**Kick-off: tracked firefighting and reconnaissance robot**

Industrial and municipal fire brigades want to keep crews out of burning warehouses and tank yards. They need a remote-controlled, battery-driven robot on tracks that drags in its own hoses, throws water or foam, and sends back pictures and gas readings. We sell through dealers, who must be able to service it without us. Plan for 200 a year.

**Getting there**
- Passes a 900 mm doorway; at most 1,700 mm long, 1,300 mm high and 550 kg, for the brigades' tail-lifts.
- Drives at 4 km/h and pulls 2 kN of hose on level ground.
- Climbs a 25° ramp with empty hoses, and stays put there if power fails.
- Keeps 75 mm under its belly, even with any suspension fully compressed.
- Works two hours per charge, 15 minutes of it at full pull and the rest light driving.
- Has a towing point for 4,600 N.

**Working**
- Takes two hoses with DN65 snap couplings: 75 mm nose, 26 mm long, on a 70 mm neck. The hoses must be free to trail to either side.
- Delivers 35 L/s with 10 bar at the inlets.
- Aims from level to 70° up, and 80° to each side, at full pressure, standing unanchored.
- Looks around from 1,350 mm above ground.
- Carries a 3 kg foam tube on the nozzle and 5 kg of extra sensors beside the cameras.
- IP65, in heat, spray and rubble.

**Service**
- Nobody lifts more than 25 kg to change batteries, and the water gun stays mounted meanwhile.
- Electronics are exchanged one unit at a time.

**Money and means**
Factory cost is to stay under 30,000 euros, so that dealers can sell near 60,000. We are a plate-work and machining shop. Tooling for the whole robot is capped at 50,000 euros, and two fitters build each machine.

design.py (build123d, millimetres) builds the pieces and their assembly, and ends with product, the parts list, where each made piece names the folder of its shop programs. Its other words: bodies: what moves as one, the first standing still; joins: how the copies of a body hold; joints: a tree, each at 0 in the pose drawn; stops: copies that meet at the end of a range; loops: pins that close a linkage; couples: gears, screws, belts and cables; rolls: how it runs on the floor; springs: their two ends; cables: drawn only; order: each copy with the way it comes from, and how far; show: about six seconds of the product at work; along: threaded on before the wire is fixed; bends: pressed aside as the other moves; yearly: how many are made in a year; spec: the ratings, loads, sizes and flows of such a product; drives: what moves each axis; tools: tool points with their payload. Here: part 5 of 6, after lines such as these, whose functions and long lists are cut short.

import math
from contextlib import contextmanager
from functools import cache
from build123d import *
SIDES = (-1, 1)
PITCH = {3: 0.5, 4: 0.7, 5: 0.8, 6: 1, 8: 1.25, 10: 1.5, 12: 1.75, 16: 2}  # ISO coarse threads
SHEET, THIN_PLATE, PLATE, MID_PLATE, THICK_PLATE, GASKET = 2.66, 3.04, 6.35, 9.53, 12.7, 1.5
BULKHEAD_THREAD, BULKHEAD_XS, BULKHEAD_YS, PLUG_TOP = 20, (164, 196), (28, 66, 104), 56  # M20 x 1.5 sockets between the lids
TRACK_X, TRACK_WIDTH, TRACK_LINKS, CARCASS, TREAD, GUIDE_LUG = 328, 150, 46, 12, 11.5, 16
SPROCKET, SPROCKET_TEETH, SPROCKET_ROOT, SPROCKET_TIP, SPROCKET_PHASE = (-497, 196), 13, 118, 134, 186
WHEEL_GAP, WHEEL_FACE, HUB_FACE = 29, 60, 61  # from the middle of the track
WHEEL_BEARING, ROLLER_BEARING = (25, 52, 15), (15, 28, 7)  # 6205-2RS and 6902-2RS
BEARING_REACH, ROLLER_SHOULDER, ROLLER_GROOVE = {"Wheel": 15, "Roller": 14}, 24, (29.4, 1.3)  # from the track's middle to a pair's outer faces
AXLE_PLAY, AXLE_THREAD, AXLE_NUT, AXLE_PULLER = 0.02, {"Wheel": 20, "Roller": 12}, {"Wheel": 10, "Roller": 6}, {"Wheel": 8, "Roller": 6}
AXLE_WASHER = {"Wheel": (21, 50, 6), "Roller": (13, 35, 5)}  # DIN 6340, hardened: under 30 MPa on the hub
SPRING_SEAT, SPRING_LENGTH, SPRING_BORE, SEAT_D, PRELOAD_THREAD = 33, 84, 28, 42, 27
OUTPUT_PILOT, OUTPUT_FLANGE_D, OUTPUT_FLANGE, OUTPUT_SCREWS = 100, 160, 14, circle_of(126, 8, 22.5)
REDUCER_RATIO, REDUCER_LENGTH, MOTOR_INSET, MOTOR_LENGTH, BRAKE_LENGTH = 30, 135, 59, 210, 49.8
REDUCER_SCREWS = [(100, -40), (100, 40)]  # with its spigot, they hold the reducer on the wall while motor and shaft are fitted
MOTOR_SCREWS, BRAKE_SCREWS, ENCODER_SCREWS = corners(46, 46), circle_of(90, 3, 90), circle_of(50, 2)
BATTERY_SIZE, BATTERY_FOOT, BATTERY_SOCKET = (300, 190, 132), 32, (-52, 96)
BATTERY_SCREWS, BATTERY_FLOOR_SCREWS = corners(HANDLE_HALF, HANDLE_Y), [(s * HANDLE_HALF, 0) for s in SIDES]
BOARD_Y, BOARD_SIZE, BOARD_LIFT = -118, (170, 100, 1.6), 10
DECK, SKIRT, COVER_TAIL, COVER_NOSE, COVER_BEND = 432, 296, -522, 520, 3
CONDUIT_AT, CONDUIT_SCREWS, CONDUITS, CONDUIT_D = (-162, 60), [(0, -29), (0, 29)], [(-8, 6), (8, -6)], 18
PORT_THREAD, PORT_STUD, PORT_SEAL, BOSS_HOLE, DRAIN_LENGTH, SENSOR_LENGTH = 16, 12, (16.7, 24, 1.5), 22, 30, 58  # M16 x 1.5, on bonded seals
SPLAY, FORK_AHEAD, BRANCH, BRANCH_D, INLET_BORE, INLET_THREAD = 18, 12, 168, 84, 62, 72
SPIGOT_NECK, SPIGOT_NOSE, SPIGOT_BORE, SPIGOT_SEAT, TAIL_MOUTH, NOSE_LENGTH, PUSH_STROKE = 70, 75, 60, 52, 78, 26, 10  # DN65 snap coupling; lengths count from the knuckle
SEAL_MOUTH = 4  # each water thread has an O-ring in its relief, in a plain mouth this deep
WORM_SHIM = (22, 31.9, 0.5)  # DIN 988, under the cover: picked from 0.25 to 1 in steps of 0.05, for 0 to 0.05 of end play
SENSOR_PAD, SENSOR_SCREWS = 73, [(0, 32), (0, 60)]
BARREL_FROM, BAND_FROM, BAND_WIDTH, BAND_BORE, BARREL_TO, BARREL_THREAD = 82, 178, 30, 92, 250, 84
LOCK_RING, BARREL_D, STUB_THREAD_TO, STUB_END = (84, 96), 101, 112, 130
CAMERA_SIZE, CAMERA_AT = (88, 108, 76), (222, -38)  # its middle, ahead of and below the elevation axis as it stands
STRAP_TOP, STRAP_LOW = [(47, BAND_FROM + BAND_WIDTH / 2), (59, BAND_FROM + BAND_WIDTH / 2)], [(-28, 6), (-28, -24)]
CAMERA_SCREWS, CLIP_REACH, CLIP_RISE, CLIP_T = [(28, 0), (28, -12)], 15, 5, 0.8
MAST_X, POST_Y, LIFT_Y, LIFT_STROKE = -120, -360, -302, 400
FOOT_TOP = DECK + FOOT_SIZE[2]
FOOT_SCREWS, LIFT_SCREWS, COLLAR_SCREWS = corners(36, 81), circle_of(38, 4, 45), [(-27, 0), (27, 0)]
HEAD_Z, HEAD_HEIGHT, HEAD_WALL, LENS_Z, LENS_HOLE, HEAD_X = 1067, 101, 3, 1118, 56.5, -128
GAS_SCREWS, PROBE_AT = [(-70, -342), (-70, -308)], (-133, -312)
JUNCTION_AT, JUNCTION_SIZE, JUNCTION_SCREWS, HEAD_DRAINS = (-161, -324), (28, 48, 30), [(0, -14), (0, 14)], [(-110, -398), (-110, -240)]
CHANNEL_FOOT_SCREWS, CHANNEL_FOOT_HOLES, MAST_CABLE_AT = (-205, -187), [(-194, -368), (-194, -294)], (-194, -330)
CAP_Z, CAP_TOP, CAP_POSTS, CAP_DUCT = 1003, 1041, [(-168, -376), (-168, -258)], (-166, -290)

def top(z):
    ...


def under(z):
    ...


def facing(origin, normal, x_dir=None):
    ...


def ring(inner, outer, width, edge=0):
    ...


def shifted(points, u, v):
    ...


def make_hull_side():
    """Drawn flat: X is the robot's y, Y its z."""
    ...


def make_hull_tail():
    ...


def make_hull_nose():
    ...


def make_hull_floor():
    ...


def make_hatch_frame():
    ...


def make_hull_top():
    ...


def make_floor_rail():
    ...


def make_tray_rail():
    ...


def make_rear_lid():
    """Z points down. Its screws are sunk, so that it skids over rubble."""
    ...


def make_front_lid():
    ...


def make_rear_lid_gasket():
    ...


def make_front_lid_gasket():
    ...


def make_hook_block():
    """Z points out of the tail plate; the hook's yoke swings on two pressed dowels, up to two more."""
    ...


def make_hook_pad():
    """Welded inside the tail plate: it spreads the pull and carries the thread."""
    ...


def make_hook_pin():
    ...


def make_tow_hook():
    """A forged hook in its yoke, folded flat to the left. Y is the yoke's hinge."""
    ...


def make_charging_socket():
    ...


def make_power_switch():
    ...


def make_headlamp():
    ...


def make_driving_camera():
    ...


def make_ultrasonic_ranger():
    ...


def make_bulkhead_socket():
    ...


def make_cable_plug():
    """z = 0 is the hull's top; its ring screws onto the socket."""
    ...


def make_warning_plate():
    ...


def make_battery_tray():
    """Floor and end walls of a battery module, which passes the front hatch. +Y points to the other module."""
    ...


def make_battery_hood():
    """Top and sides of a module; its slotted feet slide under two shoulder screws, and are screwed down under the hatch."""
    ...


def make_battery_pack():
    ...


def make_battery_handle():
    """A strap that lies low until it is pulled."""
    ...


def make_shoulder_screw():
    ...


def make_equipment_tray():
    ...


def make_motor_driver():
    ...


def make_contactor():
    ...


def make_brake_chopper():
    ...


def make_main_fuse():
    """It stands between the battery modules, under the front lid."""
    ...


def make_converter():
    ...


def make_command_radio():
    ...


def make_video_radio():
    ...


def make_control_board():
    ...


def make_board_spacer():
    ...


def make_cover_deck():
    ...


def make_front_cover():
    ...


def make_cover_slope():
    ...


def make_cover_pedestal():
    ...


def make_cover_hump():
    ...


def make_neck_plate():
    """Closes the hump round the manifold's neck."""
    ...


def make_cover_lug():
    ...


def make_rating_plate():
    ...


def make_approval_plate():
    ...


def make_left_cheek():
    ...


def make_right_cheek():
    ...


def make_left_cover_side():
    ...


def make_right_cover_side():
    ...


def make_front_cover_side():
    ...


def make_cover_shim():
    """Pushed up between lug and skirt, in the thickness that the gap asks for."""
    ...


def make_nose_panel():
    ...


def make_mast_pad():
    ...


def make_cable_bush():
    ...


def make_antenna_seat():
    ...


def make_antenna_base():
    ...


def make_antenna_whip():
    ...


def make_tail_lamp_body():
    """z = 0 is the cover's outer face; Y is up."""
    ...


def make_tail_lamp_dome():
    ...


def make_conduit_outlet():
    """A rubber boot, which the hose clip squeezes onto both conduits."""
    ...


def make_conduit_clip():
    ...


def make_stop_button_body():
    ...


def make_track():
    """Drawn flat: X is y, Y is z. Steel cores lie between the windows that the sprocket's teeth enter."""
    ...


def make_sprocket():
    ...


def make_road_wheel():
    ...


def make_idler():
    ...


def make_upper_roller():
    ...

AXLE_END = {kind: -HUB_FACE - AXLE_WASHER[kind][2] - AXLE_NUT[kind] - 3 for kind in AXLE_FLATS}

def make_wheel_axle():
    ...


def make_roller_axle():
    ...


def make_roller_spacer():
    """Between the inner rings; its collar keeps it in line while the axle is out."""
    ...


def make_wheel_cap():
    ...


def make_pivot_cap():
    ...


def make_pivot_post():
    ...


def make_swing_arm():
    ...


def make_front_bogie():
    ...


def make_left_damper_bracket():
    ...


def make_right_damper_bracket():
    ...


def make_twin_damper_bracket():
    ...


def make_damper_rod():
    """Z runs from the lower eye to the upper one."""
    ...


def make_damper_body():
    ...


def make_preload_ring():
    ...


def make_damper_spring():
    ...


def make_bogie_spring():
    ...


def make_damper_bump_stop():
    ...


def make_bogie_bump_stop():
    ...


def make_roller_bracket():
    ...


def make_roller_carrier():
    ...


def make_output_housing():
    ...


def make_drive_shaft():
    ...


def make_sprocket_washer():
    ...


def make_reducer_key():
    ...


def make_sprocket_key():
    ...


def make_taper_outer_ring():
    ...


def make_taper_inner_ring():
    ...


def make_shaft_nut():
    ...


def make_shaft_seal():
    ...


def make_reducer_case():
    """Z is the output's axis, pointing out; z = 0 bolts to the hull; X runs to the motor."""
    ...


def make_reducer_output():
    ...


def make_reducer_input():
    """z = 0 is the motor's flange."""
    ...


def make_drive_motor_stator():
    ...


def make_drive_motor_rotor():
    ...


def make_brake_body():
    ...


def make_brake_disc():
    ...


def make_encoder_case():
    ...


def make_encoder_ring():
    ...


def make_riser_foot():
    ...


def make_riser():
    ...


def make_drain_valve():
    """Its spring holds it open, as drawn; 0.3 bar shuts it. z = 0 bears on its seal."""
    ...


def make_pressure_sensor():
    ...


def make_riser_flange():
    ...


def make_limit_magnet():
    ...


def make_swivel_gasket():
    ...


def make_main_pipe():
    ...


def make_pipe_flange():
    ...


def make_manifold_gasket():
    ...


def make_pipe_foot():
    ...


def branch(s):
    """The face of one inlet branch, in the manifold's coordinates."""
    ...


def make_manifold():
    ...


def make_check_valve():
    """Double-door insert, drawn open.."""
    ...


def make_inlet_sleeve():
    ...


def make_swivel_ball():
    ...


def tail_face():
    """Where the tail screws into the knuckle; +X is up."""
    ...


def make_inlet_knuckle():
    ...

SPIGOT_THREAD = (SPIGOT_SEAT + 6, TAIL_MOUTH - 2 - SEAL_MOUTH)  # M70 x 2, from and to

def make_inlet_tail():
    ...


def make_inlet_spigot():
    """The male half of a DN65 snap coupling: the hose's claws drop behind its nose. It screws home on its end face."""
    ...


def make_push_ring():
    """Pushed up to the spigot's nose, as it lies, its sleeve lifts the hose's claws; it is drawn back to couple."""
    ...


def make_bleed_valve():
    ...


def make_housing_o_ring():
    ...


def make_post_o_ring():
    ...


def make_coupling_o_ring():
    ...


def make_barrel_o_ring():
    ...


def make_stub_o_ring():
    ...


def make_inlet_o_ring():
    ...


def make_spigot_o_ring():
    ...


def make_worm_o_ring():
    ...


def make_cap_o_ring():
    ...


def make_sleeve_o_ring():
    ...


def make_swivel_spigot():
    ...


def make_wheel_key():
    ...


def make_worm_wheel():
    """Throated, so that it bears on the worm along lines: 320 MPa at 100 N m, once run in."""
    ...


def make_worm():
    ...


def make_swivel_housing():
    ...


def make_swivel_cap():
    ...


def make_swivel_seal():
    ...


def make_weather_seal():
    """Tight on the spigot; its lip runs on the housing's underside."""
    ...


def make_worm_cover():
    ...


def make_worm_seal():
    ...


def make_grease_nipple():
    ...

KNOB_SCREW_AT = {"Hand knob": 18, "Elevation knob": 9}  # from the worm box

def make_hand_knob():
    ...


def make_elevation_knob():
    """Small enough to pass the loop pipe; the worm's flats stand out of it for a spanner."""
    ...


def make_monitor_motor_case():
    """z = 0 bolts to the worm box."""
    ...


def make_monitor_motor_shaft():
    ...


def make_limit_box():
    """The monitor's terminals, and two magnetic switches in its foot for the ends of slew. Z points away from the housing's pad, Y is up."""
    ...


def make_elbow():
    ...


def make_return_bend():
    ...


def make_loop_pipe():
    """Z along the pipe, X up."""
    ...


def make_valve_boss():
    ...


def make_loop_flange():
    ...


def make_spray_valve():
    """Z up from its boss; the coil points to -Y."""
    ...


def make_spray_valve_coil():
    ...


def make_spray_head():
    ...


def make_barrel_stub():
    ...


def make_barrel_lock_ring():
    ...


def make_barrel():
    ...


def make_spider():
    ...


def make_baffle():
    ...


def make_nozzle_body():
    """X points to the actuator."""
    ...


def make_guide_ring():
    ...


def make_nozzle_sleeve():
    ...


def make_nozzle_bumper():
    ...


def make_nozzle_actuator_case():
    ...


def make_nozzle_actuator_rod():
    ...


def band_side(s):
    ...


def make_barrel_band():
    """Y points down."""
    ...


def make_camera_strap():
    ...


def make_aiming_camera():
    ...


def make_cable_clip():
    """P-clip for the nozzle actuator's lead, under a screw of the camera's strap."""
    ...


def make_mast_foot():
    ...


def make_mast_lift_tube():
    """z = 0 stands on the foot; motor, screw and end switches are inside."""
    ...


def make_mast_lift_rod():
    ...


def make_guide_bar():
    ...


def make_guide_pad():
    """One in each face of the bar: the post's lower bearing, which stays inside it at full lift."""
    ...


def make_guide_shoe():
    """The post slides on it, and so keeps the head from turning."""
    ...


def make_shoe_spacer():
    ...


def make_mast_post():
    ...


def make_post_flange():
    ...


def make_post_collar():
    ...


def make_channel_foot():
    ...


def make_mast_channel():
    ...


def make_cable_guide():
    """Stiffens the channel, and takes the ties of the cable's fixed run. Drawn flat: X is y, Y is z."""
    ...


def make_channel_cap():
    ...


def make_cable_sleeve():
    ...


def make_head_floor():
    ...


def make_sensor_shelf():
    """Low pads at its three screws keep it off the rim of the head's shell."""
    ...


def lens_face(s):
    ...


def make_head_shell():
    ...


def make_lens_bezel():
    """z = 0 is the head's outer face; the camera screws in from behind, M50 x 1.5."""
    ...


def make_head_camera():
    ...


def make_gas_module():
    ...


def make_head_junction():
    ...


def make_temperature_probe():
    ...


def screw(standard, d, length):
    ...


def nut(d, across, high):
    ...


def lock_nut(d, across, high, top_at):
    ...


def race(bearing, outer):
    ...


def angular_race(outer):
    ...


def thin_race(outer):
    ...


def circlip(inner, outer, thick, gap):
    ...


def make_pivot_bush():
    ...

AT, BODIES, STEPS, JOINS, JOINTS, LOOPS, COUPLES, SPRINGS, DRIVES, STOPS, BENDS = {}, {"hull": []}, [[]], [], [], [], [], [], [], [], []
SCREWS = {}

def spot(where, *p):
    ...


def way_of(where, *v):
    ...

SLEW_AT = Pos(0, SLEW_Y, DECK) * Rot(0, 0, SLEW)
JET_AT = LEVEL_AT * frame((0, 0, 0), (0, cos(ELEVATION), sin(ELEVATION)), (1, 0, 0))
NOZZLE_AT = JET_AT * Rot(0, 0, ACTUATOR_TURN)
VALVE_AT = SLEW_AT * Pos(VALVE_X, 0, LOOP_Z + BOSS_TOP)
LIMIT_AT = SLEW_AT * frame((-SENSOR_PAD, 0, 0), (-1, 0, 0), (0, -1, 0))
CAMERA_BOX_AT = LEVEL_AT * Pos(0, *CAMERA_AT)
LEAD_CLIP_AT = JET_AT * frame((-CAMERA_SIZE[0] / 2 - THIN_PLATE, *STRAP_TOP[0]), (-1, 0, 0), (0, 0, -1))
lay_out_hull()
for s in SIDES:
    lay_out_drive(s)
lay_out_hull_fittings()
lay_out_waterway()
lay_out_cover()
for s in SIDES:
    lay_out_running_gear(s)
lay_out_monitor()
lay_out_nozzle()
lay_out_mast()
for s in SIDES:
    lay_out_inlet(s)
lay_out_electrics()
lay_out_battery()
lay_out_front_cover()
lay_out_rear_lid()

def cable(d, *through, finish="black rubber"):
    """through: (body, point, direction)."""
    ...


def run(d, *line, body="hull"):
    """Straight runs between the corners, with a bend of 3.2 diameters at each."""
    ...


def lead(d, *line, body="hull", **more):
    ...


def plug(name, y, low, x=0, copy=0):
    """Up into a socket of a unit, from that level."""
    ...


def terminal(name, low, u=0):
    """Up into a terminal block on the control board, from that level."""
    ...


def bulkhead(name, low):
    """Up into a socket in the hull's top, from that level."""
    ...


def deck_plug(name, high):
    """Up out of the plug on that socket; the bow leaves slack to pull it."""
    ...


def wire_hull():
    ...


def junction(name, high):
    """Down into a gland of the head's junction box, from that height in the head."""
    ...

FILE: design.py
def wire_mast():
    lead(6, *terminal("mast", 214)[::-1], (-164, -20, 214), *bulkhead("mast", 214))
    lead(6, *deck_plug("mast", 384), (-112, -20, 384), (-112, -110, 346), (MAST_X, LIFT_Y, 346), (MAST_X, LIFT_Y, FOOT_TOP))
    lead(7, *terminal("head", 222)[::-1], (-60, -50, 222), (-196, -50, 238), *bulkhead("head", 238))
    x, y = MAST_CABLE_AT
    rising = run(7, *deck_plug("head", 392), (x, y, 368), (x, y, 474), (x, y - 50, 560), (x, y - 50, 990), (x, y - 4, 990), (x, y - 4, 950))
    hanging = run(7, (x, y - 4, 545), (x, y - 4, 515), (x, y + 42, 515), (x, y + 42, 880), (*CAP_DUCT, 970), (*CAP_DUCT, HEAD_Z + 88), *junction("trunk", 88), body="mast")
    cable(7, *rising, *hanging)  # the loop in the channel pays out as the mast rises
    for s, name in zip(SIDES, ("rear camera", "front camera")):
        back = spot(lens_face(s).location, 0, 0, -58)
        lead(3, back, (back[0], back[1] - s * 14, back[2]), (back[0], back[1] - s * 14, HEAD_Z + 72), *junction(name, 72), body="mast")
    (x, y), z = shifted(GAS_SCREWS, -9, 0)[1], HEAD_Z + PLATE + 62
    lead(4, (x, y + 12, z), (x, y + 12, HEAD_Z + 82), (-140, y + 12, HEAD_Z + 82), *junction("gas module", 80), body="mast")
    lead(2, (*PROBE_AT, HEAD_Z + HEAD_HEIGHT - 14), (*PROBE_AT, HEAD_Z + 78), (x, y - 10, HEAD_Z + 78), (x, y - 10, z), body="mast")

def wire_monitor():
    front, rear = shifted(CONDUITS, *CONDUIT_AT)
    up = (0, 0, 1)

    def at(body, where, point, way):
        return body, spot(where, *point), way_of(where, *way)
    lead(6, *plug("Video radio", 25, 148, 5)[::-1], (-67, -44, 148), (-194, -44, 148), *bulkhead("monitor video", 160))
    lead(6, *deck_plug("monitor video", 392), (*front, 392), (*front, DECK))
    lead(9, *terminal("monitor", 204)[::-1], (-60, -40, 204), (-180, -40, 204), (-180, 56, 204), *bulkhead("monitor", 204))
    cable(9, ("hull", deck_plug("monitor", DECK)[0], up), ("hull", (*rear, DECK), up))
    # Two corrugated conduits, for video and for power, arch from the deck to the limit box: 330 long or more, where slewing asks for 230.
    cable(CONDUIT_D, ("hull", (*front, DECK), up), ("hull", (front[0], front[1] + 2, 490), (0, 0.1, 1)), ("slew", (-160, 150, 590), (0.1, 1, 0.25)), ("slew", (-116, 204, 590), (1, 0, -0.1)),
          ("slew", (-80, 146, 574), (0, -1, -0.4)), at("slew", SLEW_AT, (-SENSOR_PAD - 15, 25, 108), (-0.2, -1, -0.3)), finish="#232427 plastic")
    cable(CONDUIT_D, ("hull", (*rear, DECK), up), ("hull", (rear[0], rear[1] - 1, 466), (-0.05, -0.15, 1)), ("hull", (-175, -14, 576), (-0.02, -0.05, 1)), ("slew", (-132, 17, 631), (0.8, 0.6, 0)),
          at("slew", LIMIT_AT, (0, 142, 15), (0, -1, 0)), finish="#232427 plastic")
    cable(8, at("slew", SLEW_AT, (-SENSOR_PAD - 15, 25, 92), (0, 1, 0)), at("slew", SLEW_AT, (-48, 120, 108), (0.5, 1, -0.1)), at("slew", SLEW_AT, (-30, 205, 48), (0.1, 1, 0)),
          at("elevation", CAMERA_BOX_AT, (-14, -CAMERA_SIZE[1] / 2 - 14, 4), (0, 1, 0)))  # it hangs slack, for elevation
    box = [(-SENSOR_PAD - 15 + u, -25, z) for u, z in ((-6, 92), (0, 104), (6, 116))]
    slew_motor, elevation_motor = (at(body, where, (42, 0, 160), (-1, 0, 0)) for body, where in zip(("slew", "elevation"), AT["Monitor motor case"]))
    cable(10, at("slew", SLEW_AT, box[0], (0, -1, 0)), at("slew", SLEW_AT, (-20, -82, 112), (1, 0, 0)), at("slew", SLEW_AT, (120, -20, 104), (1, 0.9, -0.2)),
          at("slew", SLEW_AT, (190, 50, 62), (1, 0, -0.25)), slew_motor)
    cable(7, at("slew", SLEW_AT, box[1], (0, -1, 0)), at("slew", SLEW_AT, (-20, -70, 122), (1, 0, 0)), at("slew", SLEW_AT, (110, -86, 104), (1, 0, 0)), at("slew", VALVE_AT, (0, -86, -66), (0, 0, 1)))
    side = [(-SENSOR_PAD - 15 + u, 25, 80) for u in (-5, 5)]
    cable(8, at("slew", SLEW_AT, side[1], (0, 1, 0)), at("slew", SLEW_AT, (0, 100, 96), (1, 0.6, 0)), at("slew", SLEW_AT, (100, 295, 85), (0.3, 1, 0.5)), elevation_motor)  # its bow pays out as the barrel rises
    cable(8, at("slew", SLEW_AT, side[0], (0, 1, 0)), at("slew", SLEW_AT, (-20, 84, 116), (0.8, 0.3, 0.6)), at("slew", SLEW_AT, (14, 108, 206), (0.1, 0.6, 0.8)),
          at("elevation", JET_AT, (-6, -60, 90), (-0.5, 0.1, 1)), at("elevation", JET_AT, (-58, -12, 140), (-0.2, 1, 0.7)), at("elevation", LEAD_CLIP_AT, (0, CLIP_REACH, CLIP_RISE), (-1, 0, 0)),
          at("elevation", NOZZLE_AT, (62, -130, 300), (0, -0.5, 1)), at("elevation", NOZZLE_AT, (72, -92, 350), (0.16, 1, 0)))


wire_hull()
wire_mast()
wire_monitor()


# ---------------------------------------------------------------- what each piece is
GREY, ANODISED, YELLOW, BLACK, BRASSY, LIGHT = "#8b8f94 paint", "#17181a anodised", "#f0cf1d paint", "#17181a paint", "#a89b7c zinc steel", "#a4a7ab paint"
S235, DC01, C45, STAINLESS, ALU, CAST_STEEL = "mild steel S235", "steel DC01", "steel C45", "stainless steel 304", "aluminium 6061-T6", "cast steel"
MADE = {
    (S235, GREY): ["Hull floor", "Hatch frame", "Floor rail", "Tray rail", "Hull side", "Hull tail", "Hull nose", "Hull top", "Cover lug", "Rear lid", "Front lid", "Hook pad"],
    (DC01, YELLOW): ["Cover deck", "Front cover", "Front cover side", "Cover hump", "Cover pedestal", "Cover slope", "Left cheek", "Right cheek", "Left cover side", "Right cover side", "Nose panel", "Neck plate", "Mast channel", "Camera strap"],
    (S235, YELLOW): ["Mast pad", "Cable guide", "Channel foot"], (S235, BLACK): ["Antenna seat"], (DC01, "zinc steel"): ["Battery tray", "Battery hood", "Equipment tray"],
    ("rubber NBR", "black rubber"): ["Rear lid gasket", "Front lid gasket"], ("rubber EPDM", "black rubber"): ["Manifold gasket", "Swivel gasket", "Nozzle bumper", "Conduit outlet"],
    (C45, BRASSY): ["Road wheel", "Idler", "Upper roller", "Wheel cap", "Pivot cap", "Pivot post", "Output housing", "Hook block"],
    (C45, "zinc steel"): ["Wheel axle", "Roller axle", "Roller spacer", "Sprocket washer"], ("alloy steel 42CrMo4", "ground steel"): ["Drive shaft"], ("stainless steel 420", "ground steel"): ["Worm"],
    (CAST_STEEL, BRASSY): ["Swing arm", "Front bogie", "Left damper bracket", "Right damper bracket", "Twin damper bracket", "Roller bracket", "Roller carrier"],
    ("alloy steel 42CrMo4", "#7d776a zinc steel"): ["Sprocket"], ("spring steel", BLACK): ["Damper spring", "Bogie spring"], ("phosphor bronze", "bronze"): ["Worm wheel"], ("acetal (POM)", "black plastic"): ["Guide shoe", "Guide pad"],
    (STAINLESS, YELLOW): ["Riser", "Main pipe", "Riser foot", "Riser flange", "Pipe flange", "Pipe foot", "Swivel spigot", "Swivel cap", "Loop pipe", "Loop flange", "Valve boss", "Barrel stub"],
    (STAINLESS, "stainless steel"): ["Spider", "Rating plate", "Approval plate", "Warning plate"], ("aluminium A356", YELLOW): ["Manifold"], (ALU, YELLOW): ["Swivel housing", "Worm cover", "Barrel band"],
    (ALU, ANODISED): ["Preload ring", "Inlet sleeve", "Inlet knuckle", "Inlet tail", "Inlet spigot", "Push ring", "Barrel", "Barrel lock ring", "Nozzle body", "Nozzle sleeve", "Baffle"],
    (ALU, LIGHT): ["Mast foot", "Post collar", "Mast post", "Post flange", "Head floor", "Sensor shelf"], (ALU, "anodised aluminium"): ["Guide bar", "Lens bezel"],
    ("aluminium A356", LIGHT): ["Head shell", "Channel cap"], ("FR4", "green"): ["Control board"],
}


def thread(male, d, start, end, pitch=None):
    return {"male": male, "d": d, "pitch": pitch or PITCH[d], "from": list(start), "to": list(end)}


def stud(d, pitch, length, z=0):
    return thread(True, d, (0, 0, z), (0, 0, z - length), pitch)


def female(plane, points, d, depth, pitch=None):
    return [thread(False, d, spot(plane.location, *p, 0), spot(plane.location, *p, -depth), pitch) for p in points]


def bought(name, finish, material, grams, *threads, **more):
    return {"bought": name, "finish": finish, "material": material, "grams": grams, **({"threads": list(threads)} if threads else {}), **more}


def boxed(rating, finish, grams):
    return bought(rating, finish, "aluminium", grams)


REDUCER = "helical-bevel reducer 30:1, 400 N m, hollow shaft 40"
DRIVE_MOTOR = "brushless motor 48 V 2000 W, 3000 rpm, 6.4 N m, 110 flange, rear shaft"
BRAKE, ENCODER = "spring-applied brake 8 N m, 24 V, bore 19, 103 x 49.8, flange", "hollow-shaft incremental encoder 5 V, 1024 lines, bore 14"
TAPER, THIN = "taper roller bearing 30209, 45 x 85 x 20.75", "thin-section four-point contact ball bearing, sealed, 90 x 115 x 13"
WHEEL_RACES, ROLLER_RACES, WORM_RACES = "ball bearing 6205-2RS C3, 25 x 52 x 15", "ball bearing 6902-2RS C3, 15 x 28 x 7", "angular contact ball bearing 7201 B-2RS, 12 x 32 x 10"
MONITOR_MOTOR = "flameproof planetary gear motor 24 V 60 W, 81 rpm, 4.7 N m, with multiturn absolute encoder on 24 V, logic-level clock and data"
NOZZLE_ACTUATOR = "electric linear actuator 24 V 15 W, 500 N, 6 mm/s, stroke 25, with end switches"
MAST_LIFT = "tubular electric linear actuator 24 V 40 W, 500 N, 20 mm/s, stroke 400, with end switches"
DAMPER_UNIT, ANTENNA, TAIL_LAMP, SPRAY_VALVE = "coil-over damper, 152 between eyes, stroke 31, with rebound buffer", "whip antenna with M16 base", "LED signal lamp 24 V 2 W, red", "flameproof solenoid valve 24 V 8 W, DN8, with port seals"
BOUGHT = {
    "Track": bought("rubber track 150 x 60 x 46 links, steel cored, flame retardant", "#26272a rubber", "rubber", 19000),
    "Reducer case": bought(REDUCER, "#3c5a78 paint", "cast iron", 10000, *female(top(0), OUTPUT_SCREWS + REDUCER_SCREWS, 8, 16), *female(facing((REDUCER_LENGTH, 0, -MOTOR_INSET), (1, 0, 0)), MOTOR_SCREWS, 8, 16)),
    "Reducer output": bought(REDUCER, "ground steel", "steel", 1100), "Reducer input": bought(REDUCER, "ground steel", "steel", 600),
    "Drive motor stator": bought(DRIVE_MOTOR, BLACK, "aluminium", 6400, *female(top(MOTOR_LENGTH), BRAKE_SCREWS, 5, 12)), "Drive motor rotor": bought(DRIVE_MOTOR, "ground steel", "steel", 3300),
    "Brake body": bought(BRAKE, "zinc steel", S235, 1787, *female(top(BRAKE_LENGTH), ENCODER_SCREWS, 3, 8)), "Brake disc": bought(BRAKE, "black linings", "steel", 144),
    "Encoder case": bought(ENCODER, "black plastic", "PA6", 50), "Encoder ring": bought(ENCODER, "steel", "steel", 30),
    "Taper bearing cup": bought(TAPER, "ground steel", "bearing steel 100Cr6", 158), "Taper bearing cone": bought(TAPER, "ground steel", "bearing steel 100Cr6", 322),
    "Shaft nut": bought("self-locking slotted bearing nut M45 x 1.5, 65 x 10", "blackened steel", "steel", 120, thread(False, 45, (0, 0, 0), (0, 0, 10), 1.5)),
    "Shaft seal": bought("rotary shaft seal 60 x 85 x 8, type AS, nbr", "black rubber", "rubber", 48),
    "Reducer key": bought("parallel key DIN6885 A 12 x 8 x 63, steel C45", "bright steel", C45, 45), "Sprocket key": bought("parallel key DIN6885 A 12 x 8 x 32, steel C45", "bright steel", C45, 22),
    "Wheel key": bought("parallel key DIN6885 A 6 x 6 x 20, steel C45", "bright steel", C45, 5),
    "Housing O-ring": {"bought": "ORING 142x3"}, "Post O-ring": {"bought": "ORING 36x3"}, "Coupling O-ring": {"bought": "ORING 69x2.5"}, "Barrel O-ring": {"bought": "ORING 81x2.5"}, "Stub O-ring": {"bought": "ORING 76x2.5"},
    "Bonded seal": bought("bonded seal M8, 8.7 x 14 x 1, nitrile, 400 bar", "zinc steel", "zinc steel", 0.55), "Limit magnet": {"bought": "MAGNET 12x8"},
    "Inlet O-ring": {"bought": "ORING 69x3"}, "Sleeve O-ring": {"bought": "ORING 85x3"}, "Spigot O-ring": {"bought": "ORING 67x2.5"}, "Worm O-ring": {"bought": "ORING 31.5x2"}, "Cap O-ring": {"bought": "ORING 114.5x2"},
    "Swivel ball": {"bought": "BALL 6", "finish": "stainless steel", "material": "stainless steel 420"},
    "Guide ring": bought("split PTFE guide ring 90 x 85 x 5.6", "white plastic", "PTFE", 8),
    "Worm seal": bought("rotary shaft seal 10 x 22 x 7, type AS, nbr", "black rubber", "rubber", 4.6), "Weather seal": bought("axial lip seal 95 x 115 x 5, nbr", "black rubber", "rubber", 14),
    "Grease nipple": bought("grease nipple M6, DIN 71412 A", "stainless steel", STAINLESS, 3.1, stud(6, 1, 5.5)),
    "Drain valve": bought("automatic drain valve M16 x 1.5, shuts at 0.3 bar, with hose tail", "stainless steel", STAINLESS, 60, stud(PORT_THREAD, 1.5, PORT_STUD)),
    "Pressure sensor": bought("pressure transmitter 0 to 25 bar, M16 x 1.5, 24 V 0.5 W, 0 to 10 V, IP67", "stainless steel", STAINLESS, 110, stud(PORT_THREAD, 1.5, PORT_STUD)),
    "Port seal": bought("bonded seal M16, 16.7 x 24 x 1.5, nitrile, 400 bar", "stainless steel", STAINLESS, 2),
    "Worm shim": bought("shim ring 22 x 32 x 0.5, steel, DIN 988", "bright steel", "steel", 1.7),
    "Wheel washer": bought("hardened washer DIN 6340 M20, 21 x 50 x 6", "zinc steel", "steel", 76), "Roller washer": bought("hardened washer DIN 6340 M12, 13 x 35 x 5", "zinc steel", "steel", 33),
    "Damper bump stop": bought("slit rubber bump stop 10 x 22 x 8", "black rubber", "rubber", 2.5), "Bogie bump stop": bought("slit rubber bump stop 10 x 22 x 20", "black rubber", "rubber", 6),
    "Cover shim": bought("slotted shim 20 x 23 x 1, slot 7", "stainless steel", STAINLESS, 3), "Cable clip": bought("P-clip for an 8 mm cable, hole 4.5", "stainless steel", STAINLESS, 4),
    "Shoulder screw": bought("slotted pan head shoulder screw DIN 923 M6 x 3", "zinc steel", "steel", 6, stud(6, 1, 9)),
    "Battery handle": bought("strap handle, 220 between screws, sheathed spring steel, 50 kg", "black plastic", "spring steel", 60),
    "Thin nut M8": {"bought": "ISO4035 M8"}, "Lock nut M16": {"bought": "ISO7040 M16"},
    "Wheel lock nut": bought("all-metal self-locking thin nut M20 x 1.5, 30 across flats, 10 high", "zinc steel", "steel", 36, thread(False, 20, (0, 0, 0), (0, 0, 10), 1.5)),
    "Roller lock nut": bought("all-metal self-locking thin nut M12, 18 across flats, 6 high", "zinc steel", "steel", 8, thread(False, 12, (0, 0, 0), (0, 0, 6))),
    "Lock nut M4": {"bought": "ISO10511 M4", "finish": "stainless steel", "material": "stainless steel A2"},
    "Lock nut M8": {"bought": "ISO7040 M8"}, "Baffle nut": {"bought": "ISO7040 M12", "finish": "stainless steel", "material": "stainless steel A2"},
    "Cable bush": bought("snap-in cable bush for a 16 mm hole, 12 long", "black plastic", "PA6", 1),
    "Lock nut M12": bought("thin nut ISO8675 M12x1.5, 18 across flats, 6 high", "zinc steel", "steel", 8, thread(False, 12, (0, 0, 0), (0, 0, 6), 1.5)),
    "Lock nut M22": bought("hex lock nut M22x1.5, 27 across flats, 4 high", "nickel", "brass", 8, thread(False, 22, (0, 0, 0), (0, 0, 4), 1.5)),
    "Wheel bearing outer ring": bought(WHEEL_RACES, "ground steel", "bearing steel", 88), "Wheel bearing inner ring": bought(WHEEL_RACES, "ground steel", "bearing steel", 40),
    "Roller bearing outer ring": bought(ROLLER_RACES, "ground steel", "bearing steel", 11), "Roller bearing inner ring": bought(ROLLER_RACES, "ground steel", "bearing steel", 5),
    "Worm bearing outer ring": bought(WORM_RACES, "ground steel", "bearing steel", 26), "Worm bearing inner ring": bought(WORM_RACES, "ground steel", "bearing steel", 11),
    "Swivel bearing outer ring": bought(THIN, "ground steel", "bearing steel", 150), "Swivel bearing inner ring": bought(THIN, "ground steel", "bearing steel", 130),
    "Wheel circlip": bought("bore circlip DIN 472 52 x 2, groove 55 x 2.15", "blackened spring steel", "spring steel", 9),
    "Roller circlip": bought("bore circlip DIN 472 28 x 1.2, groove 29.4 x 1.3", "blackened spring steel", "spring steel", 1.8),
    "Pivot circlip": bought("shaft circlip DIN 471 30 x 1.5, groove 28.6 x 1.6", "blackened spring steel", "spring steel", 3.3),
    "Swivel circlip": bought("shaft circlip DIN 471 90 x 3, groove 86.5 x 3.15", "blackened spring steel", "spring steel", 45),
    "Pivot bush": bought("flanged sintered bush 30 x 38 x 20, flange 46 x 4", "bronze, brass-coloured", "sintered bronze SINT-A50, oil-soaked", 70),
    "Damper body": bought(DAMPER_UNIT, BLACK, "steel", 260, stud(PRELOAD_THREAD, 1.5, 20, SPRING_SEAT + SPRING_LENGTH + 12)), "Damper rod": bought(DAMPER_UNIT, BLACK, "steel", 150),
    "Tow hook": bought("forged swivel hook with yoke and latch, 1 t", "stainless steel", "stainless steel 316", 520),
    "Hook pin": {"bought": "ISO2338 10x20", "finish": "stainless steel", "material": "stainless steel A2"}, "Washer M8": {"bought": "ISO7089 M8"},
    "Shoe spacer": bought("round spacer 8.4 x 12 x 12", "stainless steel", STAINLESS, 5), "Cable sleeve": bought("silicone tube 8 x 11, 42 long", "black rubber", "silicone", 2),
    "Charging socket": bought("flameproof charging socket 60 V 20 A, four pins, with chained screw cap and face seal", "stainless steel", STAINLESS, 380, stud(25, 1.5, 12)),
    "Power switch": bought("rotary power switch 60 V 5 A, three poles, off - charge - run, M22, with face seal", "stainless steel", STAINLESS, 90, stud(22, 1.5, 10)),
    "Headlamp": bought("flameproof LED headlamp 24 V 10 W, with face seal", BLACK, "aluminium", 260, stud(20, 1.5, 14)),
    "Driving camera": bought("flameproof infrared camera 24 V 3 W, 1080p, with face seal", "stainless steel", STAINLESS, 380, stud(20, 1.5, 14)),
    "Ultrasonic ranger": bought("ultrasonic range sensor M18, 24 V 1 W, 1400 mm, with face seal", "nickel", "brass", 60, stud(18, 1, 30)),
    "Bulkhead socket": bought("circular bulkhead socket M20 x 1.5, IP68, keyed insert (coaxial, or up to 19 poles), with face seal", "nickel", "brass", 45, stud(BULKHEAD_THREAD, 1.5, 14), stud(BULKHEAD_THREAD, 1, 12, 18)),
    "Cable plug": bought("circular plug, field-wired, IP68, keyed insert, with screw ring", "nickel", "brass", 60, thread(False, BULKHEAD_THREAD, (0, 0, 8), (0, 0, 18), 1)),
    "Battery pack": bought("lithium battery pack 48 V 35 Ah, cased, with protection board (60 A, 120 A peak), thermistors, hand isolator and main relay with pilot loop", "#27407a plastic", "ABS", 13500,
                           *female(under(SHEET), BATTERY_FLOOR_SCREWS, 5, 10), *female(top(BATTERY_SIZE[2] - SHEET), BATTERY_SCREWS, 5, 10)),
    "Motor driver": boxed("brushless motor driver 48 V, 50 A rated, 90 A peak, CAN, safe torque off; its brake output is fed by the 24 V enable or release input", ANODISED, 1300),
    "Brake chopper": boxed("braking chopper for a 48 V bus, with 1 ohm resistor, 16 kJ", "aluminium", 520),
    "Contactor": boxed("dc contactor 200 A with precharge, coil 24 V 4 W", "black plastic", 450), "Main fuse": bought("fuse block 80 V: slow fuse 125 A, two 20 A branches, one with a blocking diode, and a negative bar", "black plastic", "PA6", 380),
    "Converter": boxed("dc converter 48 V to 24 V 360 W, with remote on", "aluminium", 420),
    "Command radio": boxed("telemetry radio 24 V 5 W, CAN", "aluminium", 260), "Video radio": boxed("video transmitter 24 V 10 W, six isolated inputs", "aluminium", 320),
    "Board spacer": bought("hexagon standoff M3 x 10, stud 6, brass", "brass", "brass", 2, stud(3, 0.5, 6), *female(top(BOARD_LIFT), [(0, 0)], 3, 7)),
    "Stop button": bought("emergency stop button 22 mm, 40 mm head, twist release, 2 NC, sealed", "red plastic", "PA6", 60, stud(22, 1.5, 13)),
    "Tail lamp body": bought(TAIL_LAMP, "stainless steel", STAINLESS, 210, stud(12, 1.5, 12)), "Tail lamp dome": bought(TAIL_LAMP, "#c8141e plastic", "PC", 15),
    "Antenna base": bought(ANTENNA, "black plastic", "PA6", 110, stud(16, 1.5, 9)), "Antenna whip": bought(ANTENNA, "#55565a steel", "stainless spring steel 301", 70),
    "Conduit clip": bought("hose clip 40 to 50, stainless", "stainless steel", STAINLESS, 9),
    "Bleed valve": bought("bleed valve M8 x 1, knurled head, with seal", "chrome", "brass", 20, stud(8, 1, 10)),
    "Check valve": bought("insert check valve DN65, double door", "stainless steel", STAINLESS, 190),
    "Elbow": bought("butt-weld elbow 90 deg DN80, short radius, schedule 10S", YELLOW, STAINLESS, 780), "Return bend": bought("butt-weld return bend 180 deg DN80, short radius, schedule 10S", YELLOW, STAINLESS, 1560),
    "Swivel seal": bought("U-cup seal 90 x 100 x 7, EPDM", "black rubber", "rubber EPDM", 10),
    **{knob: bought(name, "black plastic", "PA6", grams, thread(False, 4, (r, 0, KNOB_SCREW_AT[knob]), (5, 0, KNOB_SCREW_AT[knob]))) for knob, name, grams, r in (
        ("Hand knob", "knob 48 with brass bush, bore 10, for an M4 set screw", 45, 24), ("Elevation knob", "lobed knob 34 with brass bush, through bore 10, for an M4 set screw", 14, 17))},
    "Monitor motor case": bought(MONITOR_MOTOR, BLACK, "aluminium", 1500), "Monitor motor shaft": bought(MONITOR_MOTOR, "steel", "steel", 150),
    "Limit box": bought("flameproof box with terminals and two magnetic limit switches, 24 V", YELLOW, "aluminium", 380),
    "Spray valve": bought(SPRAY_VALVE, "stainless steel", STAINLESS, 480, stud(16, 1.5, 10), *female(top(64), [(0, 0)], 16, 12, 1.5)), "Spray valve coil": bought(SPRAY_VALVE, BLACK, "aluminium", 320),
    "Spray head": bought("pop-up water curtain spray head with strainer", "black plastic", "PA6-GF30", 260, stud(16, 1.5, 10)),
    "Nozzle actuator case": bought(NOZZLE_ACTUATOR, BLACK, "aluminium", 620), "Nozzle actuator rod": bought(NOZZLE_ACTUATOR, "stainless steel", STAINLESS, 50),
    "Aiming camera": bought("flameproof thermal and daylight camera 24 V 5 W", YELLOW, "aluminium", 1300, *[t for s in SIDES for t in female(band_side(s), [(y, s * z) for y, z in STRAP_LOW], 4, 8)]),
    "Mast lift tube": bought(MAST_LIFT, LIGHT, "aluminium", 3200, *female(under(0), LIFT_SCREWS, 5, 10)), "Mast lift rod": bought(MAST_LIFT, "stainless steel", STAINLESS, 700, *female(top(HEAD_Z - FOOT_TOP), [(0, 0)], 8, 16)),
    "Head camera": bought("infrared camera 24 V 3 W, 1080p, M50 nose, IP67, potted lead", "#101214 plastic", "aluminium", 230, stud(50, 1.5, 6 + HEAD_WALL, 6)),
    "Gas module": bought("eight-gas sensor module with pump and microphone, 24 V 3 W, RS-485, IP67, breathing through a PTFE membrane", "black plastic", "ABS", 260, *female(under(0), [(x, -y) for x, y in GAS_SCREWS], 4, 8)),
    "Head junction": bought("junction box IP67, eight terminals, four glands", "grey plastic", "PC", 45, *female(under(0), JUNCTION_SCREWS, 4, 8)),
    "Temperature probe": bought("temperature probe Pt100, M8 x 0.75", "stainless steel", STAINLESS, 15, stud(8, 0.75, 14)),
    **{name: {"bought": f"{standard} M{d}x{length}", "finish": "stainless steel", "material": "stainless steel A2"} for name, (standard, d, length) in SCREWS.items()},
}
PIECES = {name: {"folder": name.lower().replace(" ", "_"), "material": material, "finish": finish} for (material, finish), names in MADE.items() for name in names} | BOUGHT
for name, threads in {
    "Manifold": [t for s in SIDES for t in female(branch(s).offset(-SEAL_MOUTH), [(0, 0)], INLET_THREAD, 18, 2)], "Inlet sleeve": [stud(INLET_THREAD, 2, 14, -4)],
    "Inlet knuckle": female(tail_face().offset(-SEAL_MOUTH), [(0, 0)], INLET_THREAD, 16, 2),
    "Inlet tail": [stud(INLET_THREAD, 2, 14, -4), *female(top(SPIGOT_THREAD[1]), [(0, 0)], SPIGOT_NECK, 16, 2)], "Inlet spigot": [stud(SPIGOT_NECK, 2, 14, SPIGOT_THREAD[1])],
    **{f"{kind} axle": [thread(True, AXLE_THREAD[kind], (0, 0, 1 - HUB_FACE), (0, 0, AXLE_END[kind]), pitch)] for kind, pitch in (("Wheel", 1.5), ("Roller", 1.75))},
    "Preload ring": female(top(7), [(0, 0)], PRELOAD_THREAD, 7, 1.5), "Barrel stub": [stud(BARREL_THREAD, 2, STUB_THREAD_TO - BARREL_FROM - 4, STUB_THREAD_TO)], "Nozzle body": [stud(BARREL_THREAD, 2, 16, BARREL_TO - 4)],
    "Barrel": female(top(BARREL_TO - SEAL_MOUTH), [(0, 0)], BARREL_THREAD, 18, 2) + female(under(LOCK_RING[1]), [(0, 0)], BARREL_THREAD, 18, 2),
    "Barrel lock ring": female(under(0), [(0, 0)], BARREL_THREAD, LOCK_RING[1] - LOCK_RING[0], 2),
}.items():
    PIECES[name]["threads"] = threads


def copies(piece, shape):
    return [where * shape for where in AT[piece]]


if __name__ == "__main__":
    assembly = Compound(children=[
        AT["Hull floor"][0] * make_hull_floor(),  # Hull floor-1
        *copies("Floor rail", make_floor_rail()),  # Floor rail
        AT["Hatch frame"][0] * make_hatch_frame(),  # Hatch frame-1
        *copies("Tray rail", make_tray_rail()),  # Tray rail
        *copies("Hull side", make_hull_side()),  # Hull side
        AT["Hull tail"][0] * make_hull_tail(),  # Hull tail-1
        AT["Hook pad"][0] * make_hook_pad(),  # Hook pad-1
        AT["Hull nose"][0] * make_hull_nose(),  # Hull nose-1
        AT["Hull top"][0] * make_hull_top(),  # Hull top-1
        *copies("Cover lug", make_cover_lug()),  # Cover lug
        AT["Charging socket"][0] * make_charging_socket(),  # Charging socket-1
        AT["Power switch"][0] * make_power_switch(),  # Power switch-1
        AT["Warning plate"][0] * make_warning_plate(),  # Warning plate-1
        *copies("Headlamp", make_headlamp()),  # Headlamp
        *copies("Ultrasonic ranger", make_ultrasonic_ranger()),  # Ultrasonic ranger
        AT["Driving camera"][0] * make_driving_camera(),  # Driving camera-1
        AT["Hook block"][0] * make_hook_block(),  # Hook block-1
        AT["Tow hook"][0] * make_tow_hook(),  # Tow hook-1
        *copies("Hook pin", make_hook_pin()),  # Hook pin
        AT["Cap screw M10x40"][0] * screw("ISO4762", 10, 40),  # Cap screw M10x40-1
        *copies("Reducer case", make_reducer_case()),  # Reducer case
        *copies("Reducer output", make_reducer_output()),  # Reducer output
        *copies("Reducer input", make_reducer_input()),  # Reducer input
        *copies("Bonded seal", ring(8.7, 14, 1)),  # Bonded seal
        *copies("Button screw M8x25", screw("ISO7380", 8, 25)),  # Button screw M8x25
        *copies("Drive motor stator", make_drive_motor_stator()),  # Drive motor stator
        *copies("Drive motor rotor", make_drive_motor_rotor()),  # Drive motor rotor
        *copies("Brake body", make_brake_body()),  # Brake body
        *copies("Brake disc", make_brake_disc()),  # Brake disc
        *copies("Cap screw M5x60", screw("ISO4762", 5, 60)),  # Cap screw M5x60
        *copies("Encoder case", make_encoder_case()),  # Encoder case
        *copies("Encoder ring", make_encoder_ring()),  # Encoder ring
        *copies("Cap screw M3x8", screw("ISO4762", 3, 8)),  # Cap screw M3x8
        *copies("Cap screw M8x25", screw("ISO4762", 8, 25)),  # Cap screw M8x25
        *copies("Output housing", make_output_housing()),  # Output housing
        *copies("Taper bearing cup", make_taper_outer_ring()),  # Taper bearing cup
        *copies("Taper bearing cone", make_taper_inner_ring()),  # Taper bearing cone
        *copies("Drive shaft", make_drive_shaft()),  # Drive shaft
        *copies("Shaft nut", make_shaft_nut()),  # Shaft nut
        *copies("Shaft seal", make_shaft_seal()),  # Shaft seal
        *copies("Reducer key", make_reducer_key()),  # Reducer key
        *copies("Sprocket key", make_sprocket_key()),  # Sprocket key
        *copies("Housing O-ring", make_housing_o_ring()),  # Housing O-ring
        *copies("Button screw M8x40", screw("ISO7380", 8, 40)),  # Button screw M8x40
        AT["Equipment tray"][0] * make_equipment_tray(),  # Equipment tray-1
        *copies("Motor driver", make_motor_driver()),  # Motor driver
        AT["Contactor"][0] * make_contactor(),  # Contactor-1
        AT["Brake chopper"][0] * make_brake_chopper(),  # Brake chopper-1
        *copies("Cap screw M4x8", screw("ISO4762", 4, 8)),  # Cap screw M4x8
        AT["Converter"][0] * make_converter(),  # Converter-1
        AT["Command radio"][0] * make_command_radio(),  # Command radio-1
        AT["Video radio"][0] * make_video_radio(),  # Video radio-1
        *copies("Button screw M4x10", screw("ISO7380", 4, 10)),  # Button screw M4x10
        *copies("Board spacer", make_board_spacer()),  # Board spacer
        AT["Control board"][0] * make_control_board(),  # Control board-1
        *copies("Button screw M3x6", screw("ISO7380", 3, 6)),  # Button screw M3x6
        *copies("Cap screw M6x12", screw("ISO4762", 6, 12)),  # Cap screw M6x12
        *copies("Shoulder screw", make_shoulder_screw()),  # Shoulder screw
        *copies("Bulkhead socket", make_bulkhead_socket()),  # Bulkhead socket
        AT["Rear lid gasket"][0] * make_rear_lid_gasket(),  # Rear lid gasket-1
        AT["Rear lid"][0] * make_rear_lid(),  # Rear lid-1
        *copies("Countersunk screw M8x20", screw("ISO10642", 8, 20)),  # Countersunk screw M8x20
        AT["Riser"][0] * make_riser(),  # Riser-1
        AT["Main pipe"][0] * make_main_pipe(),  # Main pipe-1
        AT["Riser flange"][0] * make_riser_flange(),  # Riser flange-1
        AT["Riser foot"][0] * make_riser_foot(),  # Riser foot-1
        AT["Pipe flange"][0] * make_pipe_flange(),  # Pipe flange-1
        AT["Pipe foot"][0] * make_pipe_foot(),  # Pipe foot-1
        AT["Drain valve"][0] * make_drain_valve(),  # Drain valve-1
        AT["Pressure sensor"][0] * make_pressure_sensor(),  # Pressure sensor-1
        *copies("Port seal", ring(*PORT_SEAL)),  # Port seal
        *copies("Limit magnet", make_limit_magnet()),  # Limit magnet
        *copies("Cap screw M10x20", screw("ISO4762", 10, 20)),  # Cap screw M10x20
        *copies("Cap screw M6x14", screw("ISO4762", 6, 14)),  # Cap screw M6x14
        AT["Manifold gasket"][0] * make_manifold_gasket(),  # Manifold gasket-1
        AT["Manifold"][0] * make_manifold(),  # Manifold-1
        AT["Cover deck"][0] * make_cover_deck(),  # Cover deck-1
        AT["Cover hump"][0] * make_cover_hump(),  # Cover hump-1
        AT["Cover pedestal"][0] * make_cover_pedestal(),  # Cover pedestal-1
        AT["Cover slope"][0] * make_cover_slope(),  # Cover slope-1
        AT["Left cheek"][0] * make_left_cheek(),  # Left cheek-1
        AT["Right cheek"][0] * make_right_cheek(),  # Right cheek-1
        AT["Mast pad"][0] * make_mast_pad(),  # Mast pad-1
        AT["Left cover side"][0] * make_left_cover_side(),  # Left cover side-1
        AT["Right cover side"][0] * make_right_cover_side(),  # Right cover side-1
        *copies("Antenna seat", make_antenna_seat()),  # Antenna seat
        *copies("Cable bush", make_cable_bush()),  # Cable bush
        *copies("Tail lamp body", make_tail_lamp_body()),  # Tail lamp body
        *copies("Tail lamp dome", make_tail_lamp_dome()),  # Tail lamp dome
        *copies("Lock nut M12", nut(12, 18, 6)),  # Lock nut M12
        *copies("Cable clip", make_cable_clip()),  # Cable clip
        AT["Lock nut M4"][0] * lock_nut(4, 7, 3.2, 5),  # Lock nut M4-1
        AT["Stop button"][0] * make_stop_button_body(),  # Stop button-1
        AT["Lock nut M22"][0] * nut(22, 27, 4),  # Lock nut M22-1
        *copies("Button screw M6x10", screw("ISO7380", 6, 10)),  # Button screw M6x10
        *copies("Cover shim", make_cover_shim()),  # Cover shim
        *copies("Button screw M6x12", screw("ISO7380", 6, 12)),  # Button screw M6x12
        AT["Neck plate"][0] * make_neck_plate(),  # Neck plate-1
        *copies("Button screw M3x5", screw("ISO7380", 3, 5)),  # Button screw M3x5
        AT["Rating plate"][0] * make_rating_plate(),  # Rating plate-1
        AT["Approval plate"][0] * make_approval_plate(),  # Approval plate-1
        AT["Conduit outlet"][0] * make_conduit_outlet(),  # Conduit outlet-1
        AT["Conduit clip"][0] * make_conduit_clip(),  # Conduit clip-1
        *copies("Antenna base", make_antenna_base()),  # Antenna base
        *copies("Antenna whip", make_antenna_whip()),  # Antenna whip
        *copies("Left damper bracket", make_left_damper_bracket()),  # Left damper bracket
        *copies("Twin damper bracket", make_twin_damper_bracket()),  # Twin damper bracket
        *copies("Pivot post", make_pivot_post()),  # Pivot post
        *copies("Post O-ring", make_post_o_ring()),  # Post O-ring
        *copies("Cap screw M8x20", screw("ISO4762", 8, 20)),  # Cap screw M8x20
        *copies("Front bogie", make_front_bogie()),  # Front bogie
        *copies("Pivot bush", make_pivot_bush()),  # Pivot bush
        *copies("Wheel bearing outer ring", race(WHEEL_BEARING, True)),  # Wheel bearing outer ring
        *copies("Wheel bearing inner ring", race(WHEEL_BEARING, False)),  # Wheel bearing inner ring
        *copies("Wheel circlip", circlip(45.6, 55, 2, 7.6)),  # Wheel circlip
        *copies("Pivot circlip", circlip(28.6, 35.6, 1.5, 3)),  # Pivot circlip
        *copies("Pivot cap", make_pivot_cap()),  # Pivot cap
        *copies("Cap screw M5x16", screw("ISO4762", 5, 16)),  # Cap screw M5x16
        *copies("Damper body", make_damper_body()),  # Damper body
        *copies("Damper rod", make_damper_rod()),  # Damper rod
        *copies("Bogie bump stop", make_bogie_bump_stop()),  # Bogie bump stop
        *copies("Bogie spring", make_bogie_spring()),  # Bogie spring
        *copies("Preload ring", make_preload_ring()),  # Preload ring
        *copies("Button screw M8x45", screw("ISO7380", 8, 45)),  # Button screw M8x45
        *copies("Lock nut M8", lock_nut(8, 13, 6.8, 9.2)),  # Lock nut M8
        *copies("Road wheel", make_road_wheel()),  # Road wheel
        *copies("Idler", make_idler()),  # Idler
        *copies("Swing arm", make_swing_arm()),  # Swing arm

        *copies("Damper bump stop", make_damper_bump_stop()),  # Damper bump stop
        *copies("Damper spring", make_damper_spring()),  # Damper spring
        *copies("Roller bracket", make_roller_bracket()),  # Roller bracket
        *copies("Hexagon screw M8x90", screw("ISO4017", 8, 90)),  # Hexagon screw M8x90
        *copies("Thin nut M8", nut(8, 13, 4)),  # Thin nut M8
        *copies("Roller carrier", make_roller_carrier()),  # Roller carrier
        *copies("Roller bearing outer ring", race(ROLLER_BEARING, True)),  # Roller bearing outer ring
        *copies("Roller bearing inner ring", race(ROLLER_BEARING, False)),  # Roller bearing inner ring
        *copies("Roller circlip", circlip(24, ROLLER_GROOVE[0], 1.2, 4)),  # Roller circlip
        *copies("Roller spacer", make_roller_spacer()),  # Roller spacer
        *copies("Upper roller", make_upper_roller()),  # Upper roller
        *copies("Hexagon screw M8x16", screw("ISO4017", 8, 16)),  # Hexagon screw M8x16
        *copies("Sprocket", make_sprocket()),  # Sprocket
        *copies("Track", make_track()),  # Track
        *copies("Sprocket washer", make_sprocket_washer()),  # Sprocket washer
        *copies("Lock nut M16", lock_nut(16, 24, 14.8, 19.6)),  # Lock nut M16
        *copies("Wheel axle", make_wheel_axle()),  # Wheel axle
        *copies("Wheel lock nut", nut(20, 30, 10)),  # Wheel lock nut
        *copies("Wheel washer", ring(*AXLE_WASHER["Wheel"])),  # Wheel washer
        *copies("Roller washer", ring(*AXLE_WASHER["Roller"])),  # Roller washer
        *copies("Wheel cap", make_wheel_cap()),  # Wheel cap
        *copies("Countersunk screw M4x12", screw("ISO10642", 4, 12)),  # Countersunk screw M4x12
        *copies("Roller axle", make_roller_axle()),  # Roller axle
        *copies("Roller lock nut", nut(12, 18, 6)),  # Roller lock nut
        *copies("Right damper bracket", make_right_damper_bracket()),  # Right damper bracket
        *copies("Swivel gasket", make_swivel_gasket()),  # Swivel gasket
        *copies("Swivel spigot", make_swivel_spigot()),  # Swivel spigot
        *copies("Button screw M6x20", screw("ISO7380", 6, 20)),  # Button screw M6x20
        *copies("Weather seal", make_weather_seal()),  # Weather seal
        *copies("Swivel housing", make_swivel_housing()),  # Swivel housing
        *copies("Grease nipple", make_grease_nipple()),  # Grease nipple
        *copies("Swivel bearing outer ring", thin_race(True)),  # Swivel bearing outer ring
        *copies("Swivel bearing inner ring", thin_race(False)),  # Swivel bearing inner ring
        *copies("Wheel key", make_wheel_key()),  # Wheel key
        *copies("Worm wheel", make_worm_wheel()),  # Worm wheel
        *copies("Swivel circlip", circlip(86.5, 101, 3, 6)),  # Swivel circlip
        *copies("Worm", make_worm()),  # Worm
        *copies("Worm bearing outer ring", angular_race(True)),  # Worm bearing outer ring
        *copies("Worm bearing inner ring", angular_race(False)),  # Worm bearing inner ring
        *copies("Worm shim", ring(*WORM_SHIM)),  # Worm shim
        *copies("Worm O-ring", make_worm_o_ring()),  # Worm O-ring
        *copies("Monitor motor case", make_monitor_motor_case()),  # Monitor motor case
        *copies("Monitor motor shaft", make_monitor_motor_shaft()),  # Monitor motor shaft
        *copies("Cap screw M4x20", screw("ISO4762", 4, 20)),  # Cap screw M4x20
        *copies("Worm cover", make_worm_cover()),  # Worm cover
        *copies("Worm seal", make_worm_seal()),  # Worm seal
        AT["Hand knob"][0] * make_hand_knob(),  # Hand knob-1
        *copies("Set screw M4x12", screw("ISO4026", 4, 12)),  # Set screw M4x12
        *copies("Cap O-ring", make_cap_o_ring()),  # Cap O-ring
        AT["Limit box"][0] * make_limit_box(),  # Limit box-1
        *copies("Cap screw M4x14", screw("ISO4762", 4, 14)),  # Cap screw M4x14
        *copies("Swivel cap", make_swivel_cap()),  # Swivel cap
        *copies("Elbow", make_elbow()),  # Elbow
        AT["Loop pipe"][0] * make_loop_pipe(),  # Loop pipe-1
        AT["Return bend"][0] * make_return_bend(),  # Return bend-1
        AT["Loop flange"][0] * make_loop_flange(),  # Loop flange-1
        *copies("Valve boss", make_valve_boss()),  # Valve boss
        *copies("Swivel seal", make_swivel_seal()),  # Swivel seal
        AT["Elevation knob"][0] * make_elevation_knob(),  # Elevation knob-1
        AT["Barrel stub"][0] * make_barrel_stub(),  # Barrel stub-1
        AT["Spray valve"][0] * make_spray_valve(),  # Spray valve-1
        AT["Spray valve coil"][0] * make_spray_valve_coil(),  # Spray valve coil-1
        AT["Spray head"][0] * make_spray_head(),  # Spray head-1
        AT["Barrel lock ring"][0] * make_barrel_lock_ring(),  # Barrel lock ring-1
        AT["Stub O-ring"][0] * make_stub_o_ring(),  # Stub O-ring-1
        AT["Barrel O-ring"][0] * make_barrel_o_ring(),  # Barrel O-ring-1
        AT["Barrel"][0] * make_barrel(),  # Barrel-1
        AT["Barrel band"][0] * make_barrel_band(),  # Barrel band-1
        AT["Set screw M6x20"][0] * screw("ISO4026", 6, 20),  # Set screw M6x20-1
        *copies("Camera strap", make_camera_strap()),  # Camera strap
        AT["Aiming camera"][0] * make_aiming_camera(),  # Aiming camera-1
        AT["Nozzle body"][0] * make_nozzle_body(),  # Nozzle body-1
        AT["Baffle"][0] * make_baffle(),  # Baffle-1
        AT["Spider"][0] * make_spider(),  # Spider-1
        AT["Baffle nut"][0] * lock_nut(12, 18, 10.8, 14.4),  # Baffle nut-1
        *copies("Guide ring", make_guide_ring()),  # Guide ring
        AT["Sleeve O-ring"][0] * make_sleeve_o_ring(),  # Sleeve O-ring-1
        AT["Nozzle sleeve"][0] * make_nozzle_sleeve(),  # Nozzle sleeve-1
        AT["Nozzle bumper"][0] * make_nozzle_bumper(),  # Nozzle bumper-1
        AT["Nozzle actuator case"][0] * make_nozzle_actuator_case(),  # Nozzle actuator case-1
        AT["Nozzle actuator rod"][0] * make_nozzle_actuator_rod(),  # Nozzle actuator rod-1
        AT["Cap screw M5x30"][0] * screw("ISO4762", 5, 30),  # Cap screw M5x30-1
        AT["Channel foot"][0] * make_channel_foot(),  # Channel foot-1
        AT["Mast channel"][0] * make_mast_channel(),  # Mast channel-1
        *copies("Button screw M5x10", screw("ISO7380", 5, 10)),  # Button screw M5x10
        AT["Cable guide"][0] * make_cable_guide(),  # Cable guide-1
        *copies("Button screw M4x8", screw("ISO7380", 4, 8)),  # Button screw M4x8
        *copies("Cap screw M6x30", screw("ISO4762", 6, 30)),  # Cap screw M6x30
        AT["Mast foot"][0] * make_mast_foot(),  # Mast foot-1
        *copies("Button screw M5x8", screw("ISO7380", 5, 8)),  # Button screw M5x8
        AT["Guide bar"][0] * make_guide_bar(),  # Guide bar-1
        *copies("Guide pad", make_guide_pad()),  # Guide pad
        AT["Cap screw M10x30"][0] * screw("ISO4762", 10, 30),  # Cap screw M10x30-1
        AT["Guide shoe"][0] * make_guide_shoe(),  # Guide shoe-1
        AT["Shoe spacer"][0] * make_shoe_spacer(),  # Shoe spacer-1
        *copies("Washer M8", ring(8.4, 16, 1.6)),  # Washer M8
        AT["Post collar"][0] * make_post_collar(),  # Post collar-1
        *copies("Button screw M4x16", screw("ISO7380", 4, 16)),  # Button screw M4x16
        AT["Mast lift tube"][0] * make_mast_lift_tube(),  # Mast lift tube-1
        AT["Mast lift rod"][0] * make_mast_lift_rod(),  # Mast lift rod-1
        *copies("Cap screw M5x20", screw("ISO4762", 5, 20)),  # Cap screw M5x20
        *copies("Cap screw M8x30", screw("ISO4762", 8, 30)),  # Cap screw M8x30
        AT["Mast post"][0] * make_mast_post(),  # Mast post-1
        AT["Post flange"][0] * make_post_flange(),  # Post flange-1
        AT["Head floor"][0] * make_head_floor(),  # Head floor-1
        AT["Gas module"][0] * make_gas_module(),  # Gas module-1
        AT["Head junction"][0] * make_head_junction(),  # Head junction-1
        *copies("Button screw M4x12", screw("ISO7380", 4, 12)),  # Button screw M4x12
        AT["Channel cap"][0] * make_channel_cap(),  # Channel cap-1
        AT["Cable sleeve"][0] * make_cable_sleeve(),  # Cable sleeve-1
        *copies("Button screw M5x12", screw("ISO7380", 5, 12)),  # Button screw M5x12
        AT["Button screw M8x20"][0] * screw("ISO7380", 8, 20),  # Button screw M8x20-1
        AT["Sensor shelf"][0] * make_sensor_shelf(),  # Sensor shelf-1
        AT["Button screw M4x20"][0] * screw("ISO7380", 4, 20),  # Button screw M4x20-1
        AT["Head shell"][0] * make_head_shell(),  # Head shell-1
        *copies("Lens bezel", make_lens_bezel()),  # Lens bezel
        *copies("Head camera", make_head_camera()),  # Head camera
        AT["Temperature probe"][0] * make_temperature_probe(),  # Temperature probe-1
        *copies("Check valve", make_check_valve()),  # Check valve
        *copies("Inlet knuckle", make_inlet_knuckle()),  # Inlet knuckle
        *copies("Inlet O-ring", make_inlet_o_ring()),  # Inlet O-ring
        *copies("Inlet sleeve", make_inlet_sleeve()),  # Inlet sleeve
        *copies("Swivel ball", make_swivel_ball()),  # Swivel ball
        *copies("Button screw M8x8", screw("ISO7380", 8, 8)),  # Button screw M8x8
        *copies("Coupling O-ring", make_coupling_o_ring()),  # Coupling O-ring
        *copies("Inlet tail", make_inlet_tail()),  # Inlet tail
        *copies("Inlet spigot", make_inlet_spigot()),  # Inlet spigot
        *copies("Push ring", make_push_ring()),  # Push ring
        *copies("Spigot O-ring", make_spigot_o_ring()),  # Spigot O-ring
        *copies("Bleed valve", make_bleed_valve()),  # Bleed valve
        *copies("Battery tray", make_battery_tray()),  # Battery tray
        *copies("Battery pack", make_battery_pack()),  # Battery pack
        *copies("Battery hood", make_battery_hood()),  # Battery hood
        *copies("Battery handle", make_battery_handle()),  # Battery handle
        AT["Main fuse"][0] * make_main_fuse(),  # Main fuse-1
        AT["Front lid gasket"][0] * make_front_lid_gasket(),  # Front lid gasket-1
        AT["Front lid"][0] * make_front_lid(),  # Front lid-1
        *copies("Cable plug", make_cable_plug()),  # Cable plug
        AT["Front cover"][0] * make_front_cover(),  # Front cover-1
        *copies("Front cover side", make_front_cover_side()),  # Front cover side
        AT["Nose panel"][0] * make_nose_panel(),  # Nose panel-1
    ])

ADVANCE = 500
SPROCKET_TURN = math.degrees(ADVANCE / (SPROCKET_ROOT + CARCASS / 2))
